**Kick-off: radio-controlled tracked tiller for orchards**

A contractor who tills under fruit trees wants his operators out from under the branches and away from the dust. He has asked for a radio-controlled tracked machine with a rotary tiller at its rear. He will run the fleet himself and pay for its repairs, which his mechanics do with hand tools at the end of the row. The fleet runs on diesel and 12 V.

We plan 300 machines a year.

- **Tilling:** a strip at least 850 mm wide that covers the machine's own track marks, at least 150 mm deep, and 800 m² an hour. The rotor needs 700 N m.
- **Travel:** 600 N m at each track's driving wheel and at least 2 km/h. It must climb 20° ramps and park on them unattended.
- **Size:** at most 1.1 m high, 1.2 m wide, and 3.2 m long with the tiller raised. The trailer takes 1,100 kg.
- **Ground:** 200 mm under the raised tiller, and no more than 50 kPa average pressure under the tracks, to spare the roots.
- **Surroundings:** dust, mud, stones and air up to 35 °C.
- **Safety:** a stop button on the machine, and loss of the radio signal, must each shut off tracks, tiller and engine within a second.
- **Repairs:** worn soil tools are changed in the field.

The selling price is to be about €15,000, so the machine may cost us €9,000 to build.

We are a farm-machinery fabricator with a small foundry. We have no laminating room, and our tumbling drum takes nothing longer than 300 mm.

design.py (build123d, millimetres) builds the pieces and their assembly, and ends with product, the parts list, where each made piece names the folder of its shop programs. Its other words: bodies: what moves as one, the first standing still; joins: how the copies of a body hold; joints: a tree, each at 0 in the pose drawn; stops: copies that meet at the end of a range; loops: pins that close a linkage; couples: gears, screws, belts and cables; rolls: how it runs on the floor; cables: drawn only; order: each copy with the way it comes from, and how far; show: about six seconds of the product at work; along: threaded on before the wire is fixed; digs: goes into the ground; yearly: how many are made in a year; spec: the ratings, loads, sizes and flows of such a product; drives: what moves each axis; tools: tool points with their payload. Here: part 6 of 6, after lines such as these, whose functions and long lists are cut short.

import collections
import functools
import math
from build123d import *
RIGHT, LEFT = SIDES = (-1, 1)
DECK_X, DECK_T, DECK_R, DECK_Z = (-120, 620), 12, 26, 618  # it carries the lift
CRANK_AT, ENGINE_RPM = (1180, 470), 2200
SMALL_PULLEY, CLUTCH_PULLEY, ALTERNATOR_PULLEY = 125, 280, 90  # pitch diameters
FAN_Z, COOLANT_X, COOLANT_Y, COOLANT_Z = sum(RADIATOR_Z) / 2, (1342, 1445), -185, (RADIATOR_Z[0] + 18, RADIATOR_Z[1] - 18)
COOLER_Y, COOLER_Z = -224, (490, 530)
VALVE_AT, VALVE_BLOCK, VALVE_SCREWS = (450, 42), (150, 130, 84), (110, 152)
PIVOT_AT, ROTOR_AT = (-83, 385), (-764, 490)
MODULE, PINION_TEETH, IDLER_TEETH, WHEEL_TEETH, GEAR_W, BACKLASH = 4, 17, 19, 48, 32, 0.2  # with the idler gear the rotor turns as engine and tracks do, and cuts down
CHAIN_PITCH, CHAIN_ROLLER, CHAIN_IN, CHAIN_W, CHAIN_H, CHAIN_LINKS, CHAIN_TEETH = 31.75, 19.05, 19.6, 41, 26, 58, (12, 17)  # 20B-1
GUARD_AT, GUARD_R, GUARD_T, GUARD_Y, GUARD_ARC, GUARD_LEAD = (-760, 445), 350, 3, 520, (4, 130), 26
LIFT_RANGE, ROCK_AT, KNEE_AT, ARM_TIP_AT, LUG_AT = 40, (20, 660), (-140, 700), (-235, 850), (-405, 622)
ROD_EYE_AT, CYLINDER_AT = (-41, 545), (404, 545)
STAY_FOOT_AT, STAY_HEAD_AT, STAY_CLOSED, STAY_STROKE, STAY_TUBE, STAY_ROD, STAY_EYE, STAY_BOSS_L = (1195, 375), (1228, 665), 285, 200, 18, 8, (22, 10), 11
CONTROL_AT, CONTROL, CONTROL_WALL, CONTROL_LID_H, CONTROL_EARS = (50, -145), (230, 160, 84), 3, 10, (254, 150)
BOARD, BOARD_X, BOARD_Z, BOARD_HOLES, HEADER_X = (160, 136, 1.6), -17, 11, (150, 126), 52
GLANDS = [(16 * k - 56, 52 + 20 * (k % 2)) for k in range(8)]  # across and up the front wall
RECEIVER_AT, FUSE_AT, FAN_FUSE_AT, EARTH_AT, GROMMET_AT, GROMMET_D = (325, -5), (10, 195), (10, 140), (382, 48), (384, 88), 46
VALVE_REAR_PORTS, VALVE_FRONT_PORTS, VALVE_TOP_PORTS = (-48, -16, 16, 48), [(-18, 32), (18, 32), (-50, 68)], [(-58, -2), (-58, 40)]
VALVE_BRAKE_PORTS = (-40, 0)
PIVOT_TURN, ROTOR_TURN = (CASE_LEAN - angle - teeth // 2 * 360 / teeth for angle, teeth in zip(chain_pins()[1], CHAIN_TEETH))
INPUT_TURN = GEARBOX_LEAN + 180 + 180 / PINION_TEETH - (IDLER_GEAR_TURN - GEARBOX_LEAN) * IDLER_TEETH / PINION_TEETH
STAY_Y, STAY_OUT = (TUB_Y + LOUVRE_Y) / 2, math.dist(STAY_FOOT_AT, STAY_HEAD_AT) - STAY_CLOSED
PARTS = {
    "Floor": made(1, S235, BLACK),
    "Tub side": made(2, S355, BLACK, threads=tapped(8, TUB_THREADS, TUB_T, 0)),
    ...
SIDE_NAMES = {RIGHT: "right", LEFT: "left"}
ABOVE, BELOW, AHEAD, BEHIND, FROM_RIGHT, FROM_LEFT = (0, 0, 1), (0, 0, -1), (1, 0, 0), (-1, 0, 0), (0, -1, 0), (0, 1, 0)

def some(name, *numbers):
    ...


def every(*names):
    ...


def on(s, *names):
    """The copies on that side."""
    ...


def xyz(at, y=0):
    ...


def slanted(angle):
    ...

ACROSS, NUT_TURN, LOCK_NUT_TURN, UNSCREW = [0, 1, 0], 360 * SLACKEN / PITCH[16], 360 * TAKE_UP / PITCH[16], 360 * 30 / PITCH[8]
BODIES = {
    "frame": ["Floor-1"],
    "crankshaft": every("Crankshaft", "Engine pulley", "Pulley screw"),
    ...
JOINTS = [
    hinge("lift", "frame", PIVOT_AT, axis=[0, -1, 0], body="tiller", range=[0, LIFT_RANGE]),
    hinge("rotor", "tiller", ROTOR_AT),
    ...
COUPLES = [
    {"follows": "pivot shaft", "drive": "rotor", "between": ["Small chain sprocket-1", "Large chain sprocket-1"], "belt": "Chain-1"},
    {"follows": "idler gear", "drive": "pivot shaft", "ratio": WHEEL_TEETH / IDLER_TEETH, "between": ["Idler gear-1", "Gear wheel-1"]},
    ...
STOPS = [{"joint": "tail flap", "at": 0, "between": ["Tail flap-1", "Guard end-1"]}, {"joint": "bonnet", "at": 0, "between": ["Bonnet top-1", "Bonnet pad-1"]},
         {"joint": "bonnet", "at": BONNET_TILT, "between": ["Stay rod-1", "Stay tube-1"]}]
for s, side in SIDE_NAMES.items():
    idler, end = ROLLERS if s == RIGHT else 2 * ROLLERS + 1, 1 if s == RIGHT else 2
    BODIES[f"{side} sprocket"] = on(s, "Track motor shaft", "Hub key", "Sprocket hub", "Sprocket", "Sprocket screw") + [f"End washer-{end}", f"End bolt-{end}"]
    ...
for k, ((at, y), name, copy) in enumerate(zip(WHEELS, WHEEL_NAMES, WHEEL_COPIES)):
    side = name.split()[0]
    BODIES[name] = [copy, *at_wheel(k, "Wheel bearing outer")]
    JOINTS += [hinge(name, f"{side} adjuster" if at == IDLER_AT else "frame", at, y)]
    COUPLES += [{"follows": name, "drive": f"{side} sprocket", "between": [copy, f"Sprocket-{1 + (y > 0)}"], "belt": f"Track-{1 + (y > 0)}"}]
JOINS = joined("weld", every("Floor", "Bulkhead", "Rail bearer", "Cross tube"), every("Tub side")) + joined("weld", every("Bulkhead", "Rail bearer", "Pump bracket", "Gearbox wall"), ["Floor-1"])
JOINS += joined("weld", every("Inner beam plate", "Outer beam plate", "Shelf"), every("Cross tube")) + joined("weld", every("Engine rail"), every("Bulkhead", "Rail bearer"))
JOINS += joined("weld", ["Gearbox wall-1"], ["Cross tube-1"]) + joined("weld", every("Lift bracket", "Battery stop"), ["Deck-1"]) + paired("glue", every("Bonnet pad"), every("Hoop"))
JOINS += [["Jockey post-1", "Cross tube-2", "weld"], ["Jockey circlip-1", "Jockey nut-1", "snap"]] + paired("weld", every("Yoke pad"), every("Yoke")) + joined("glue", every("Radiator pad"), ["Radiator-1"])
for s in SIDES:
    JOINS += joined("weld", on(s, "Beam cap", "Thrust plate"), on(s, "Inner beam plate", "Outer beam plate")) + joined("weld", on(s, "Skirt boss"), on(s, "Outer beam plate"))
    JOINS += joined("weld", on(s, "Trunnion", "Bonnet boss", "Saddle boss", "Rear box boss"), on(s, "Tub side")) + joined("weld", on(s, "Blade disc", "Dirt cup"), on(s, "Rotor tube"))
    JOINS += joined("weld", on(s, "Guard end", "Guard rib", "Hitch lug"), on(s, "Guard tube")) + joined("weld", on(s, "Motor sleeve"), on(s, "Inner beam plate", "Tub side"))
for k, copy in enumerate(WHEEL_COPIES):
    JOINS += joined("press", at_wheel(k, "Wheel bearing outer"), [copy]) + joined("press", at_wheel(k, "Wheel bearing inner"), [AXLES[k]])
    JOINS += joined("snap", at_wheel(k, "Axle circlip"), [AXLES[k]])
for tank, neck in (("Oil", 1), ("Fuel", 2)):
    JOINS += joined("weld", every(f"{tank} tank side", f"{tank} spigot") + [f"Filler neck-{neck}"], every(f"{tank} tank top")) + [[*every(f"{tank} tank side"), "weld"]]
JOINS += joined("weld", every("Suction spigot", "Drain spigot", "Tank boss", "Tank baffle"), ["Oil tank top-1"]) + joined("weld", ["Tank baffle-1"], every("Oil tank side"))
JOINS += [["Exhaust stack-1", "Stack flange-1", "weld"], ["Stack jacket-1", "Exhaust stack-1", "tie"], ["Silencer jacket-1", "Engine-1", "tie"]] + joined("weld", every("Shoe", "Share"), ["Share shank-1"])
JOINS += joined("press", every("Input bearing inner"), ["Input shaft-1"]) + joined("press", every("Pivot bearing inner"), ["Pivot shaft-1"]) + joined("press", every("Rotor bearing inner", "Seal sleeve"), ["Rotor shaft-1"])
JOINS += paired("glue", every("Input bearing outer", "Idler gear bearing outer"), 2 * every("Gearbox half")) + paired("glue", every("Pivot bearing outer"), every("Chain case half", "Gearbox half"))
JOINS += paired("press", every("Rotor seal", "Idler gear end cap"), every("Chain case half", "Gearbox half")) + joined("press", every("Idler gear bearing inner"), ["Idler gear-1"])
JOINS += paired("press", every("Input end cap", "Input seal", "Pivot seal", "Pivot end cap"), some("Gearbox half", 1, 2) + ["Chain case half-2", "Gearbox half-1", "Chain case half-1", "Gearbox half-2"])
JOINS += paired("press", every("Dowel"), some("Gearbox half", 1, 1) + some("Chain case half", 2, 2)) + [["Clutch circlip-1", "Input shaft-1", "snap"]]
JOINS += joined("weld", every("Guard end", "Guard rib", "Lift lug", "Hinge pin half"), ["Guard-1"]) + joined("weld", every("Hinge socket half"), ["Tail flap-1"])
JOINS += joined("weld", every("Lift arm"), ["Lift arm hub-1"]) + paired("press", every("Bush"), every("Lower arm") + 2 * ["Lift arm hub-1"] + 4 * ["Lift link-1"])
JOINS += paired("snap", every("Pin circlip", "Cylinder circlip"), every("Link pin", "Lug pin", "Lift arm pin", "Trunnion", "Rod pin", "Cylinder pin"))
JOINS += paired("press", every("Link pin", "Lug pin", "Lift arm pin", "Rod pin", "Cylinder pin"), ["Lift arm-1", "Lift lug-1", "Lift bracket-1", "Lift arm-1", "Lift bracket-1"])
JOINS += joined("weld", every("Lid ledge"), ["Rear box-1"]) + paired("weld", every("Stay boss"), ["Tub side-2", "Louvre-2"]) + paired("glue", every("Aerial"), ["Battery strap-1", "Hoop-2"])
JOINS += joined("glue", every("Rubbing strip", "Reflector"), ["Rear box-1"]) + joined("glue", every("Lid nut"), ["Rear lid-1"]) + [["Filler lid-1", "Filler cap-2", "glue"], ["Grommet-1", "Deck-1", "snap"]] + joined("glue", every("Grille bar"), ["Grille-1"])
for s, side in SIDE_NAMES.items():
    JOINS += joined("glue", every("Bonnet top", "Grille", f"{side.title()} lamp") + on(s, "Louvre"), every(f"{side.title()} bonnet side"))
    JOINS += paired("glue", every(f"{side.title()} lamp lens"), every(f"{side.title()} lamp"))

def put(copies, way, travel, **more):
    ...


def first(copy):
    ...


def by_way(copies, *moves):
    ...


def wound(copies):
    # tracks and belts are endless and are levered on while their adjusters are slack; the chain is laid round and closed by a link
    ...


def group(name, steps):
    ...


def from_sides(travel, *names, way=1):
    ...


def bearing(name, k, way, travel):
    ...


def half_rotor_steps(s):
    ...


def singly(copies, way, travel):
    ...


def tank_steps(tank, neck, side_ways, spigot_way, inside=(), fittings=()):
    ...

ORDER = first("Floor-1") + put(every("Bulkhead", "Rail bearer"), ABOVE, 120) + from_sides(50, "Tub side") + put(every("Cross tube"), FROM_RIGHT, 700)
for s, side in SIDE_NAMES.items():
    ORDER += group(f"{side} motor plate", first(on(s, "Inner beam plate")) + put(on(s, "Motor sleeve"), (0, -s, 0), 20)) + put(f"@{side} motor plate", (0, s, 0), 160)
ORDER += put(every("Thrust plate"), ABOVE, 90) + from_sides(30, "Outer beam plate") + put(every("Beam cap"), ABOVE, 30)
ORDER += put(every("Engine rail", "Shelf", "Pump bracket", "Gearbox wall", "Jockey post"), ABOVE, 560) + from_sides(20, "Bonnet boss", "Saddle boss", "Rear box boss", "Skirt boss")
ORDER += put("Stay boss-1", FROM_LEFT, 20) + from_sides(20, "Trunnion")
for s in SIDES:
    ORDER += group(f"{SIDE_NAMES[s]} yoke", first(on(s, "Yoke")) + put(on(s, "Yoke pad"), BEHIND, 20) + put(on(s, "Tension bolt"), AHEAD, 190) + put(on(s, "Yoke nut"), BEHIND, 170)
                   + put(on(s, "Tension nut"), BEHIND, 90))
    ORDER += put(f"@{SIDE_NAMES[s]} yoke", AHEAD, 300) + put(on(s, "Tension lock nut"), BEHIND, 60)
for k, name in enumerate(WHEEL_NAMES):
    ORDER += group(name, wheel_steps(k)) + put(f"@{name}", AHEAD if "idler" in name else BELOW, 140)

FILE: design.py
ORDER += put(every("Axle bolt")[::2], FROM_RIGHT, 26) + put(every("Axle bolt")[1::2], FROM_LEFT, 26)
ORDER += by_way(on(LEFT, "Track motor", "Track motor shaft"), (0, -215, 0), (0, 0, 450)) + by_way(on(RIGHT, "Track motor", "Track motor shaft"), (0, 132, 0), (0, 0, 450))
ORDER += from_sides(30, "Motor screw") + from_sides(15, "Drain elbow", way=-1) + put(every("Hub key"), ABOVE, 10) + from_sides(70, "Sprocket hub") + from_sides(30, "Sprocket") + from_sides(40, "Sprocket screw")
ORDER += [step for k, s in enumerate(SIDES) for name in ("End washer", "End bolt") for step in put(f"{name}-{k + 1}", (0, s, 0), 30)]
ORDER += wound(every("Track")) + from_sides(20, "Skirt") + from_sides(20, "Skirt screw")

ORDER += group("rotor shaft", first("Rotor shaft-1") + put("Large chain sprocket-1", FROM_RIGHT, 290) + bearing("Rotor", 1, FROM_RIGHT, 200) + bearing("Rotor", 2, FROM_LEFT, 200))
ORDER += group("input shaft", first("Input shaft-1") + bearing("Input", 1, FROM_RIGHT, 20)) + group("idler gear", first("Idler gear-1") + bearing("Idler gear", 1, FROM_RIGHT, 20))

ORDER += group("tiller drive",
               first("Chain case half-2") + put("Pivot seal-1", FROM_LEFT, 12) + put(some("Dowel", 3, 4), FROM_RIGHT, 15) + put("Pivot shaft-1", FROM_LEFT, 110) + bearing("Pivot", 2, FROM_RIGHT, 95)
               + put("Small chain sprocket-1", FROM_RIGHT, 75) + bearing("Pivot", 1, FROM_RIGHT, 25)
               # the case is first closed dry on a 0.5 ring a side, and a dial gauge on the rotor shaft's end gives the packs; grease holds them, and the play is read again before the seals go in
               + put("Rotor shim-2", FROM_RIGHT, 75) + put("@rotor shaft", FROM_RIGHT, 260) + wound(["Chain-1"]) + put("Tension leaf-1", FROM_RIGHT, 50) + put("Rotor shim-1", FROM_RIGHT, 175)
               + put("Chain case half-1", FROM_RIGHT, 245) + put(every("Case bolt"), FROM_RIGHT, 35) + put(every("Case nut"), FROM_LEFT, 25)
               + put(["Pivot end cap-1", *some("Oil plug", 4, 6)], FROM_RIGHT, 15) + put(["Oil plug-2", "Breather-2"], FROM_LEFT, 15) + from_sides(170, "Rotor seal", "Seal sleeve")
               + group("inner gearbox half", first("Gearbox half-1") + put(["Pivot seal-2", "Oil plug-1", "Breather-1"], FROM_RIGHT, 15) + put(some("Dowel", 1, 2), FROM_LEFT, 15))
               + put("@inner gearbox half", FROM_LEFT, 100) + bearing("Pivot", 3, FROM_LEFT, 85) + put("@input shaft", FROM_LEFT, 60) + put("@idler gear", FROM_LEFT, 70)
               # the end caps' bores stay open for the anvil until the second bearings of input shaft and idler gear are pressed on
               + put("Gear wheel-1", FROM_LEFT, 70) + bearing("Input", 2, FROM_LEFT, 100) + bearing("Idler gear", 2, FROM_LEFT, 20) + put(["Input end cap-1", "Idler gear end cap-1"], FROM_RIGHT, 15)
               + bearing("Pivot", 4, FROM_LEFT, 25) + put("Gearbox half-2", FROM_LEFT, 125) + by_way(every("Gearbox bolt"), (0, -48, 0), (-60, 0, 0)) + put(every("Gearbox nut"), FROM_LEFT, 15)
               + put(["Pivot end cap-2", "Idler gear end cap-2", "Input seal-1", "Oil plug-3", "Oil plug-5"], FROM_LEFT, 80) + put("Clutch key-1", slanted(INPUT_TURN), 10) + put(every("Clutch coil", "Clutch pulley"), FROM_LEFT, 60)
               + put("Clutch circlip-1", FROM_LEFT, 10))
ORDER += put("@tiller drive", ABOVE, 400) + put(every("Gearbox mounting bolt", "Clutch stop bolt"), FROM_RIGHT, 112)
ORDER += group("shoe", first("Shoe-1") + put("Share shank-1", BELOW, 20) + put("Share-1", BELOW, 20))
ORDER += put("@shoe", BELOW, 60) + put(every("Pillar bolt"), FROM_RIGHT, 105) + put(some("Pillar nut", 1, 2), FROM_LEFT, 25)
ORDER += group("jockey", first("Jockey arm-1") + put("Jockey nut-1", FROM_LEFT, 20) + put("Jockey circlip-1", FROM_RIGHT, 10) + put(every("Jockey hub", "Jockey pulley"), FROM_LEFT, 20)
               + put("Jockey bolt-1", FROM_LEFT, 105))
ORDER += put("@jockey", ABOVE, 300) + put("Jockey collar-1", FROM_RIGHT, 20) + put("Jockey pivot bolt-1", FROM_RIGHT, 35) + put("Return filter-1", ABOVE, 350) + by_way(every("Filter screw"), (0, 100, 0), (0, 0, 350))
ORDER += by_way(every("Pump", "Pump shaft"), (0, -70, 0), (0, 0, 450)) + put(every("Pump washer"), FROM_LEFT, 10) + put(every("Pump bolt"), FROM_LEFT, 28) + put("Pump key-1", AHEAD, 10) + put("Pump pulley-1", FROM_LEFT, 48)
ORDER += put("End washer-3", FROM_LEFT, 10) + put("End bolt-3", FROM_LEFT, 28) + put("Valve block-1", ABOVE, 350) + put(every("Valve screw"), ABOVE, 20)
ORDER += tank_steps("Oil", 1, (FROM_RIGHT, FROM_LEFT), AHEAD, put("Tank baffle-1", FROM_RIGHT, 200),
                    put(["Suction spigot-1", "Tank boss-2"], AHEAD, 20) + put(["Tank boss-1", *every("Drain spigot")], BEHIND, 20) + put("Drain plug-1", BEHIND, 20) + put("Sight glass-1", AHEAD, 20))
ORDER += put("@oil tank", ABOVE, 330) + by_way(some("Tank bolt", 1, 2), (0, 0, 15), (-30, 0, 0), (0, 0, 450)) + by_way(some("Tank bolt", 3, 4), (0, 0, 15), (30, 0, 0), (0, 0, 450))
ORDER += group("engine", first(every("Engine", "Crankshaft")) + put("Engine pulley-1", FROM_LEFT, 20) + put(every("Pulley screw"), FROM_LEFT, 130)
               + by_way(every("Alternator", "Alternator rotor"), (-26, 0, 15), (0, 0, 150)) + put("Alternator clamp screw-1", FROM_RIGHT, 32)
               + by_way("Alternator pivot screw-1", (0, -22, 0), (0, 0, -400)) + put("Alternator nut-1", FROM_LEFT, 12)
               + wound(["Alternator belt-1"]) + group("stack", first("Stack flange-1") + put("Exhaust stack-1", ABOVE, 10)) + put("@stack", ABOVE, 50) + put(every("Stack screw"), ABOVE, 20)
               + put("Stack jacket-1", ABOVE, 220) + [{"put": ["Silencer jacket-1"], "in_place": "tied"}])
ORDER += put("@engine", ABOVE, 460) + singly(every("Engine washer", "Engine bolt"), ABOVE, 45) + wound(every("Pump belt", "Tiller belt"))
ORDER += put("Belt guard-1", BEHIND, 20) + put(every("Belt guard screw"), BEHIND, 15)
ORDER += group("radiator", first(every("Radiator", "Fan")) + from_sides(10, "Radiator pad") + put("Air baffle-1", AHEAD, 20) + put(every("Air baffle screw"), AHEAD, 15))
ORDER += put("@radiator", AHEAD, 180) + from_sides(30, "Radiator bolt") + put(every("Hoop"), ABOVE, 220) + from_sides(40, "Hoop screw") + put(every("Bonnet pad"), ABOVE, 20)

for s, side in SIDE_NAMES.items():
    ORDER += group(f"{side} half rotor", half_rotor_steps(s)) + put(f"@{side} half rotor", (0, s, 0), 170)
ORDER += singly(every("Cross bolt"), slanted(ROTOR_TURN), 95) + singly(every("Cross nut"), slanted(ROTOR_TURN + 180), 25)
ORDER += group("guard", first("Guard-1") + put(every("Guard rib"), BELOW, 100) + put(every("Guard tube"), BELOW, 100) + from_sides(290, "Hitch lug") + from_sides(20, "Guard end")
               + put(every("Lift lug"), slanted(29), 30) + put(every("Hinge pin half", "Hinge socket half"), slanted(GUARD_ARC[1]), 20) + put("Tail flap-1", slanted(190), 80))
ORDER += put("@guard", ABOVE, 400) + by_way("Guard bolt-1", (0, -102, 0), (-50, 0, 0), (0, 0, -300)) + by_way("Guard bolt-2", (0, -102, 0), (106, 0, 74), (90, 0, -70), (0, 0, -350))
ORDER += by_way("Pillar nut-3", (0, 15, 0), (-50, 0, 0), (0, 0, -300)) + by_way("Pillar nut-4", (0, 15, 0), (-150, 0, 0), (0, 0, -400))
for k, (s, side) in enumerate(SIDE_NAMES.items()):
    ORDER += group(f"{side} lower arm", first(on(s, "Lower arm")) + put(f"Bush-{k + 1}", (0, -s, 0), 15)) + put(f"@{side} lower arm", (0, s, 0), 25) + put(f"Pin circlip-{k + 4}", (0, s, 0), 10)
ORDER += from_sides(10, "Hitch washer") + from_sides(60, "Hitch bolt") + from_sides(35, "Hitch nut", way=-1) + from_sides(10, "Hitch screw washer", way=-1) + from_sides(35, "Hitch screw", way=-1)
ORDER += group("lift arm", first("Lift arm hub-1") + from_sides(20, "Lift arm") + put("Bush-3", FROM_RIGHT, 15) + put("Bush-4", FROM_LEFT, 15))
ORDER += group("deck", first("Deck-1") + put(every("Lift bracket"), BELOW, 110) + put(every("Battery stop"), ABOVE, 20) + put("@lift arm", BEHIND, 120) + put("Lift arm pin-1", FROM_RIGHT, 90) + put("Pin circlip-3", FROM_LEFT, 10)
               + put(every("Cylinder barrel", "Cylinder rod"), BELOW, 80) + put(every("Cylinder spacer"), BELOW, 60) + put(every("Rod pin", "Cylinder pin"), FROM_RIGHT, 90) + put(every("Cylinder circlip"), FROM_LEFT, 10))
ORDER += put("@deck", ABOVE, 120) + [step for s in SIDES for step in by_way(on(s, "Deck shim"), (0, 0, -40), (0, s * 200, 0))] + from_sides(25, "Deck bolt") + put("Jockey screw-1", ABOVE, 205)
ORDER += group("lift link", first("Lift link-1") + put(some("Bush", 5, 6), FROM_RIGHT, 15) + put(some("Bush", 7, 8), FROM_LEFT, 15)) + put("@lift link", ABOVE, 150)
ORDER += put(every("Link spacer"), slanted(29), 60) + put(every("Link pin", "Lug pin"), FROM_RIGHT, 100) + put(some("Pin circlip", 1, 2), FROM_LEFT, 10)

ORDER += tank_steps("Fuel", 2, (AHEAD, BEHIND), FROM_RIGHT) + put("@fuel tank", ABOVE, 50) + put(every("Tank bolt")[4:], ABOVE, 15) + put("Filler cap-1", ABOVE, 30) + put("Grommet-1", ABOVE, 15)
ORDER += group("control box", first("Control box-1") + put(every("Cable gland"), AHEAD, 12) + put(every("Gland nut"), BEHIND, 8) + put("Driver board-1", ABOVE, 80) + put(every("Board screw"), ABOVE, 80))
ORDER += put("@control box", ABOVE, 30) + put(every("Battery", "Receiver", "Main fuse", "Fan fuse"), ABOVE, 30) + put("Battery strap-1", ABOVE, 185) + put(every("Battery bolt", "Deck screw"), ABOVE, 220)
ORDER += put("Control box lid-1", ABOVE, 20) + put(every("Control lid screw"), ABOVE, 25) + put("Aerial-1", ABOVE, 20) + by_way("Aerial-2", (60, 0, 0), (0, 0, 120))
ORDER += group("rear box", first("Rear box-1") + from_sides(20, "Lid ledge", way=-1) + put("Reset button-1", FROM_LEFT, 40) + put("Reset button nut-1", FROM_RIGHT, 40)
               + put("Stop button-1", FROM_LEFT, 20) + put("Stop button nut-1", FROM_RIGHT, 15) + put("Stop contacts-1", FROM_RIGHT, 15) + put("Isolator-1", AHEAD, 40)
               + put("Isolator nut-1", BEHIND, 40) + from_sides(10, "Rubbing strip") + put(every("Reflector"), BEHIND, 10))
ORDER += put("@rear box", ABOVE, 450) + from_sides(20, "Rear box screw") + put("Saddle-1", ABOVE, 430) + from_sides(20, "Saddle screw")
ORDER += group("rear lid", first("Rear lid-1") + from_sides(10, "Lid nut", way=-1)) + put("@rear lid", ABOVE, 90) + from_sides(15, "Lid screw")
ORDER += group("fuel cap", first("Filler cap-2") + put("Filler lid-1", ABOVE, 20)) + put("@fuel cap", ABOVE, 30)
ORDER += group("bonnet", first("Bonnet top-1") + put("Right bonnet side-1", FROM_RIGHT, 80) + put("Left bonnet side-1", FROM_LEFT, 80)
               + by_way(every("Right lamp", "Right lamp lens"), (0, 100, 0), (200, 0, -30)) + by_way(every("Left lamp", "Left lamp lens"), (0, -100, 0), (200, 0, -30))
               + group("grille", first("Grille-1") + put(every("Grille bar"), AHEAD, 20)) + by_way("@grille", (-200, 0, 0), (0, 0, -500)) + put("Louvre-1", FROM_LEFT, 30)
               + group("left louvre", first("Louvre-2") + put("Stay boss-2", FROM_RIGHT, 20)) + put("@left louvre", FROM_RIGHT, 30)
               + put(every("Stay tube", "Stay rod"), FROM_RIGHT, 20) + put("Stay collar-2", FROM_RIGHT, 15) + put("Stay screw-2", FROM_RIGHT, 25))
ORDER += put("@bonnet", ABOVE, 700) + from_sides(20, "Bonnet collar") + from_sides(25, "Bonnet pivot screw", "Bonnet screw") + put("Stay collar-1", FROM_LEFT, 15) + put("Stay screw-1", FROM_LEFT, 25)


# ---------------------------------------------------------------- hoses and cables
def cable(d, finish, *corners, to="frame"):
    """Straight from corner to corner, and round each with a radius of a little over three diameters; to: the body that carries its end."""
    points = [Vector(corner) for corner in corners]
    ways = [(b - a).normalized() for a, b in zip(points, points[1:])]
    through = [(points[0], ways[0])]
    for corner, before, after in zip(points[1:], ways, ways[1:]):
        turn, radius, inward = math.radians(before.get_angle(after)), 3.15 * d, (after - before * after.dot(before)).normalized()
        start, steps = corner - before * radius * math.tan(turn / 2), math.ceil(turn / 0.6)
        assert (start - through[-1][0]).dot(before) > 0, f"no room for the bend at {corner}"
        for angle in (turn * k / steps for k in range(steps + 1)):
            through.append((start + before * radius * math.sin(angle) + inward * radius * (1 - math.cos(angle)), before * math.cos(angle) + inward * math.sin(angle)))
    through = [["frame", [round(v, 1) for v in at], [round(v, 3) for v in way]] for at, way in [*through, (points[-1], ways[-1])]]
    through[-1][0] = to
    return {"d": d, "finish": finish, "through": through}


def from_board(k, d, finish, turn_x, *corners):
    """From the k-th header of the driver board, up and out through its gland, and straight on to turn_x."""
    x, y, z = CONTROL_AT[0] + BOARD_X + HEADER_X, CONTROL_AT[1] + GLANDS[k][0], DECK_Z + GLANDS[k][1]
    return cable(d, finish, (x, y, DECK_Z + BOARD_Z + BOARD[2] + 12.8), (x, y, z), (turn_x, y, z), *corners)


HOSE, RED, WIRE = "black rubber", "red plastic", "black plastic"
# Pressure hoses have swaged ends; the others have worm-drive clamps. The battery's plus post has a boot, and the paint is masked at the earth bolt
CABLES = [
    # oil: tank, pump, valve block, track motors and their brakes, lift cylinder; the pump's hoses are bowed, so that it can slide
    cable(38, HOSE, (670, -207, 310), (822, -207, 310), (822, -85, 300)),
    cable(17, HOSE, (758, -20, 310), (725, -20, 310), (665, 12, 355), (590, 24, 310), (547, 24, 310)),
    cable(17, HOSE, (758, 60, 310), (725, 60, 310), (658, 70, 375), (590, 60, 310), (547, 60, 310)),
    *(cable(17, HOSE, (80, y, 228), (125, y, 228), (x, VALVE_AT[1] + port, 330), (353, VALVE_AT[1] + port, 330)) for y, x, port in zip((-140, -110, 110, 140), (215, 215, 200, 200), VALVE_REAR_PORTS)),
    *(cable(9, HOSE, (80, s * 85, 228), (105, s * 85, 228), (165, VALVE_AT[1] + port, 352), (353, VALVE_AT[1] + port, 352)) for s, port in zip(SIDES, VALVE_BRAKE_PORTS)),
    cable(13, HOSE, (392, 40, 384), (392, 40, 412), (349, 0, 472), (349, 0, 505), to="cylinder"),
    cable(13, HOSE, (392, 82, 384), (392, 82, 432), (193, 0, 452), (193, 0, 505), to="cylinder"),
    # each track motor's case drain runs straight to the tank, so that no return pressure reaches its shaft seal or its brake
    cable(15, HOSE, (56, -62.6, 228), (100, -62.6, 228), (130, -93, 564), (220, -93, 564)),
    cable(15, HOSE, (56, 62.6, 228), (105, 62.6, 228), (130, -50, 400), (130, -69, 564), (220, -69, 564)),
    # and back through cooler and filter to the tank
    cable(28, HOSE, (547, -8, 346), (600, -8, 346), (700, -70, 360), (800, COOLER_Y, 360), (1310, COOLER_Y, 360), (1390, COOLER_Y, COOLER_Z[0]), (COOLANT_X[1], COOLER_Y, COOLER_Z[0])),
    cable(28, HOSE, (COOLANT_X[1], COOLER_Y, COOLER_Z[1]), (890, COOLER_Y, COOLER_Z[1])),
    cable(28, HOSE, (754, -213, 482), (670, -213, 482)),
    # coolant and fuel
    *(cable(36, HOSE, (COOLANT_X[0], COOLANT_Y, z), (COOLANT_X[1], COOLANT_Y, z)) for z in COOLANT_Z),
    cable(12, HOSE, (568, -225, 642), (568, -266, 642), (680, -266, 642), (780, -182, 632), (832, -119, 625)),
    cable(12, HOSE, (568, -225, 768), (568, -266, 768), (680, -266, 768), (680, -188, 768), (680, -188, 500), (680, -127, 500)),
    # battery to isolator, starter, alternator and fuses
    cable(10, RED, (130, 70, 790), (130, 70, 828), (20, 180, 812), (-20, 195, 713), (-70, 195, 713)),
    cable(10, RED, (-76, 200, 687), (-76, 247, 687), (404, 247, 687), (391, 96, 687), (391, 96, 545), (640, 60, 520), (985, 30, 520), (990, -70, 715), (1158, -70, 715)),
    cable(7, RED, (930, -72, 700), (930, -100, 700), (1158, -100, 715)),
    cable(7, RED, (-70, 195, 687), (-8, 195, 687), (-8, 195, 654)),
    cable(7, RED, (-76, 190, 687), (-76, 140, 687), (-8, 140, 687), (-8, 140, 654)),
    # battery's minus to the engine's earth stud and to the earth bolt
    cable(10, WIRE, (320, 70, 790), (320, 70, 822), (378, 97, 822), (378, 97, 500), (640, 60, 480), (900, 20, 480), (1001, 20, 480)),
    cable(7, WIRE, (329, 70, 782), (*EARTH_AT, 782), (*EARTH_AT, 623.3)),
    # the fan's supply and its return to the engine
    cable(7, RED, (28, 140, 654), (28, 140, 748), (28, -232, 748), (500, -232, 712), (1385, -232, 712), (1400, -150, 545), (1400, -48, 545)),
    cable(7, WIRE, (1385, 0, 532), (1358, 0, 532), (1358, -70, 532), (1330, -70, 532)),
    # driver board to clutch, fan, earth, engine, receiver, valves, stop button and fuse
    from_board(0, 6, WIRE, 260, (260, -55, 670), (400, -55, 670), (398, 60, 670), (377, 80, 670), (377, 80, 565), (233, 120, 542), (110, 120, 542), (110, 168, 525)),
    from_board(1, 9, WIRE, 215, (290, -230, 690), (1365, -230, 690), (1400, -165, 525), (1400, -49, 525)),
    from_board(2, 7, WIRE, 244, (244, 30, 670), (345, 30, 630), (375, 44, 623)),
    from_board(3, 9, WIRE, 225, (310, -213, 690), (840, -213, 690), (890, -160, 650), (890, -160, 580)),
    from_board(4, 6, WIRE, 228, (228, -20, 638), (287, -20, 638)),
    from_board(5, 10, WIRE, 230, (402, -30, 712), (392, 81, 712), (392, 81, 520), (422, 64, 470), (422, 43, 424)),
    from_board(6, 6, WIRE, 212, (212, -60, 670), (212, 0, 762), (90, 30, 762), (-45, 170, 750), (-30, 228, 722)),
    from_board(7, 7, RED, 230, (230, -48, 712), (80, -48, 734), (80, 110, 734), (28, 195, 712), (28, 195, 654)),
    # on from the stop button to the reset button, and from the receiver to its aerials
    cable(4, WIRE, (-20, 235, 722), (5, 215, 722), (50, 215, 722), (50, 240, 722)),
    cable(3, WIRE, (300, 10, 648), (300, 10, 802), (236, 127, 802)),
    cable(3, WIRE, (350, 0, 648), (350, 0, 740), (385, -215, 740), (700, -215, 740), (790, -205, 785), (1088, -5, 808)),
    # on from the fan's plug to the lamps, past the bonnet's pivot
    *(cable(5, WIRE, (1408, s * 30, 492), (1412, s * 150, 392), (1412, s * 268, 392), (1500, s * 270, 600), to="bonnet") for s in SIDES),
]
RATIO = CLUTCH_PULLEY / SMALL_PULLEY * WHEEL_TEETH / PINION_TEETH * CHAIN_TEETH[1] / CHAIN_TEETH[0]

product = {
    "name": "Tracked orchard rotary tiller",
    "yearly": 300,
    "pieces": {name: entry if "bought" in entry else {"folder": name.lower().replace(" ", "_"), **entry} for name, (count, entry) in PARTS.items()},
    "bodies": BODIES,
    "joins": JOINS,
    "joints": JOINTS,
    "stops": STOPS,
    "loops": [{"between": ["lift link", "tiller"], "at": xyz(LUG_AT), "axis": ACROSS}, {"between": ["piston", "lift arm"], "at": xyz(ROD_EYE_AT), "axis": ACROSS},
              {"between": ["stay rod", "bonnet"], "at": xyz(STAY_HEAD_AT, STAY_Y), "axis": ACROSS}],
    "couples": COUPLES,
    "rolls": {"along": [1, 0, 0], "wheels": [[f"{side} sprocket", *on(s, "Sprocket")] for s, side in SIDE_NAMES.items()]},
    # the tracks run at any speed to 2.6 km/h, and till at about 1; their rating is for turns and slopes, with the rotor out of the soil. Pilot check valves lock the lift
    "drives": [*({"joint": f"{side} sprocket", "by": on(s, "Track motor", "Track motor shaft"), "rated": 600, "peak": 770, "speed": 400, "brake": True} for s, side in SIDE_NAMES.items()),
               {"joint": "lift", "by": every("Cylinder barrel", "Cylinder rod"), "rated": 2000, "peak": 2500, "speed": 14, "brake": True},
               {"joint": "rotor", "by": every("Engine", "Crankshaft"), "rated": 700, "peak": 780, "speed": round(6 * ENGINE_RPM / RATIO)},
               {"joint": "fan", "by": every("Radiator", "Fan"), "rated": 1, "peak": 1.5, "speed": 16800}],
    "tools": [{"on": "Rotor shaft-1", "at": xyz(ROTOR_AT), "payload_kg": 30}],  # soil that clings to rotor and guard
    "digs": every("Right blade", "Left blade", "Blade disc", "Blade bolt", "Blade nut", "Rotor tube", "Cross bolt", "Cross nut", "Chain case half", "Case bolt", "Case nut", "Guard end",
                  "Dirt cup", "Shoe", "Share shank", "Share", "Pillar bolt") + some("Pillar nut", 1, 2),
    # Supply: a 12 V 60 Ah battery and a 14 V 70 A alternator, through the 250 A isolator; no current returns through the frame.
    #   starter rail, 12 V 200 A: 25 mm2 from the isolator to the starter and back from the engine's earth stud, and 10 mm2 on to the alternator
    #   fan rail, 12 V 30 A: 40 A fuse to the fan's own driver, and back through the engine, 6 mm2
    #   main rail, 12 V 17 A: 30 A fuse to the driver board's screw terminals (J8, return J3), 6 mm2; on the board 5 A for the lamps, 1 A and 0.5 A for stop loop, receiver and logic
    #   coil rail, 12 V 14 A: main rail through a 15 A fuse and relays K1 and K2 in series, 1.3 mm2 to the loads
    #   logic rail, 5 V 0.1 A: the board's regulator, for the controller; the receiver (J5) takes 12 V and gives the commands
    # Low-side switches on the board, pulsed where the load is proportional: six valve coils of 2.5 A, three at a time, for the track motors and the lift cylinder (J6);
    # the rotor's clutch, 4.2 A (J1); the throttle actuator, 2 A, and starter relay, 1 A, beside the inputs of the oil and heat switches (J4); the fan's speed line, and lamps, 2.5 A (J2).
    # Stop: K1 holds itself through the stop button's first contact, and only the reset button picks it up (J7). K2 needs the second contact, the receiver's stop contact
    # and pulses from the controller, which reads both relays back. With the coil rail off the valves centre, the track brakes close, the clutch opens and the engine stops.
    "cables": CABLES,
    "order": ORDER,
    # the tiller is let in on the move, so that the share draws in and the flap trails
    "show": [{"move": {"roll": 300, "rotor": 360, "fan": 1440}, "seconds": 1},
             {"move": {"roll": 400, "rotor": 1080, "fan": 2520, "lift": 18}, "seconds": 0.7},
             {"move": {"roll": 500, "rotor": 1800, "fan": 3600, "lift": 37, "tail flap": 88}, "seconds": 0.8},
             {"move": {"roll": 1400, "rotor": 4320, "fan": 7200}, "seconds": 2.2, "steady": True},
             {"move": {"roll": 1480, "rotor": 5040, "fan": 8280, "lift": 18, "tail flap": 0}, "seconds": 0.8},
             {"move": {"roll": 1550, "rotor": 5400, "fan": 9000, "lift": 0}, "seconds": 0.7}],
    "spec": {"grams": 900000,
             "volts": 12,
             "loads": [{"joint": "rotor", "newton_metres": 700}, {"joint": "right sprocket", "newton_metres": 600}]},
}
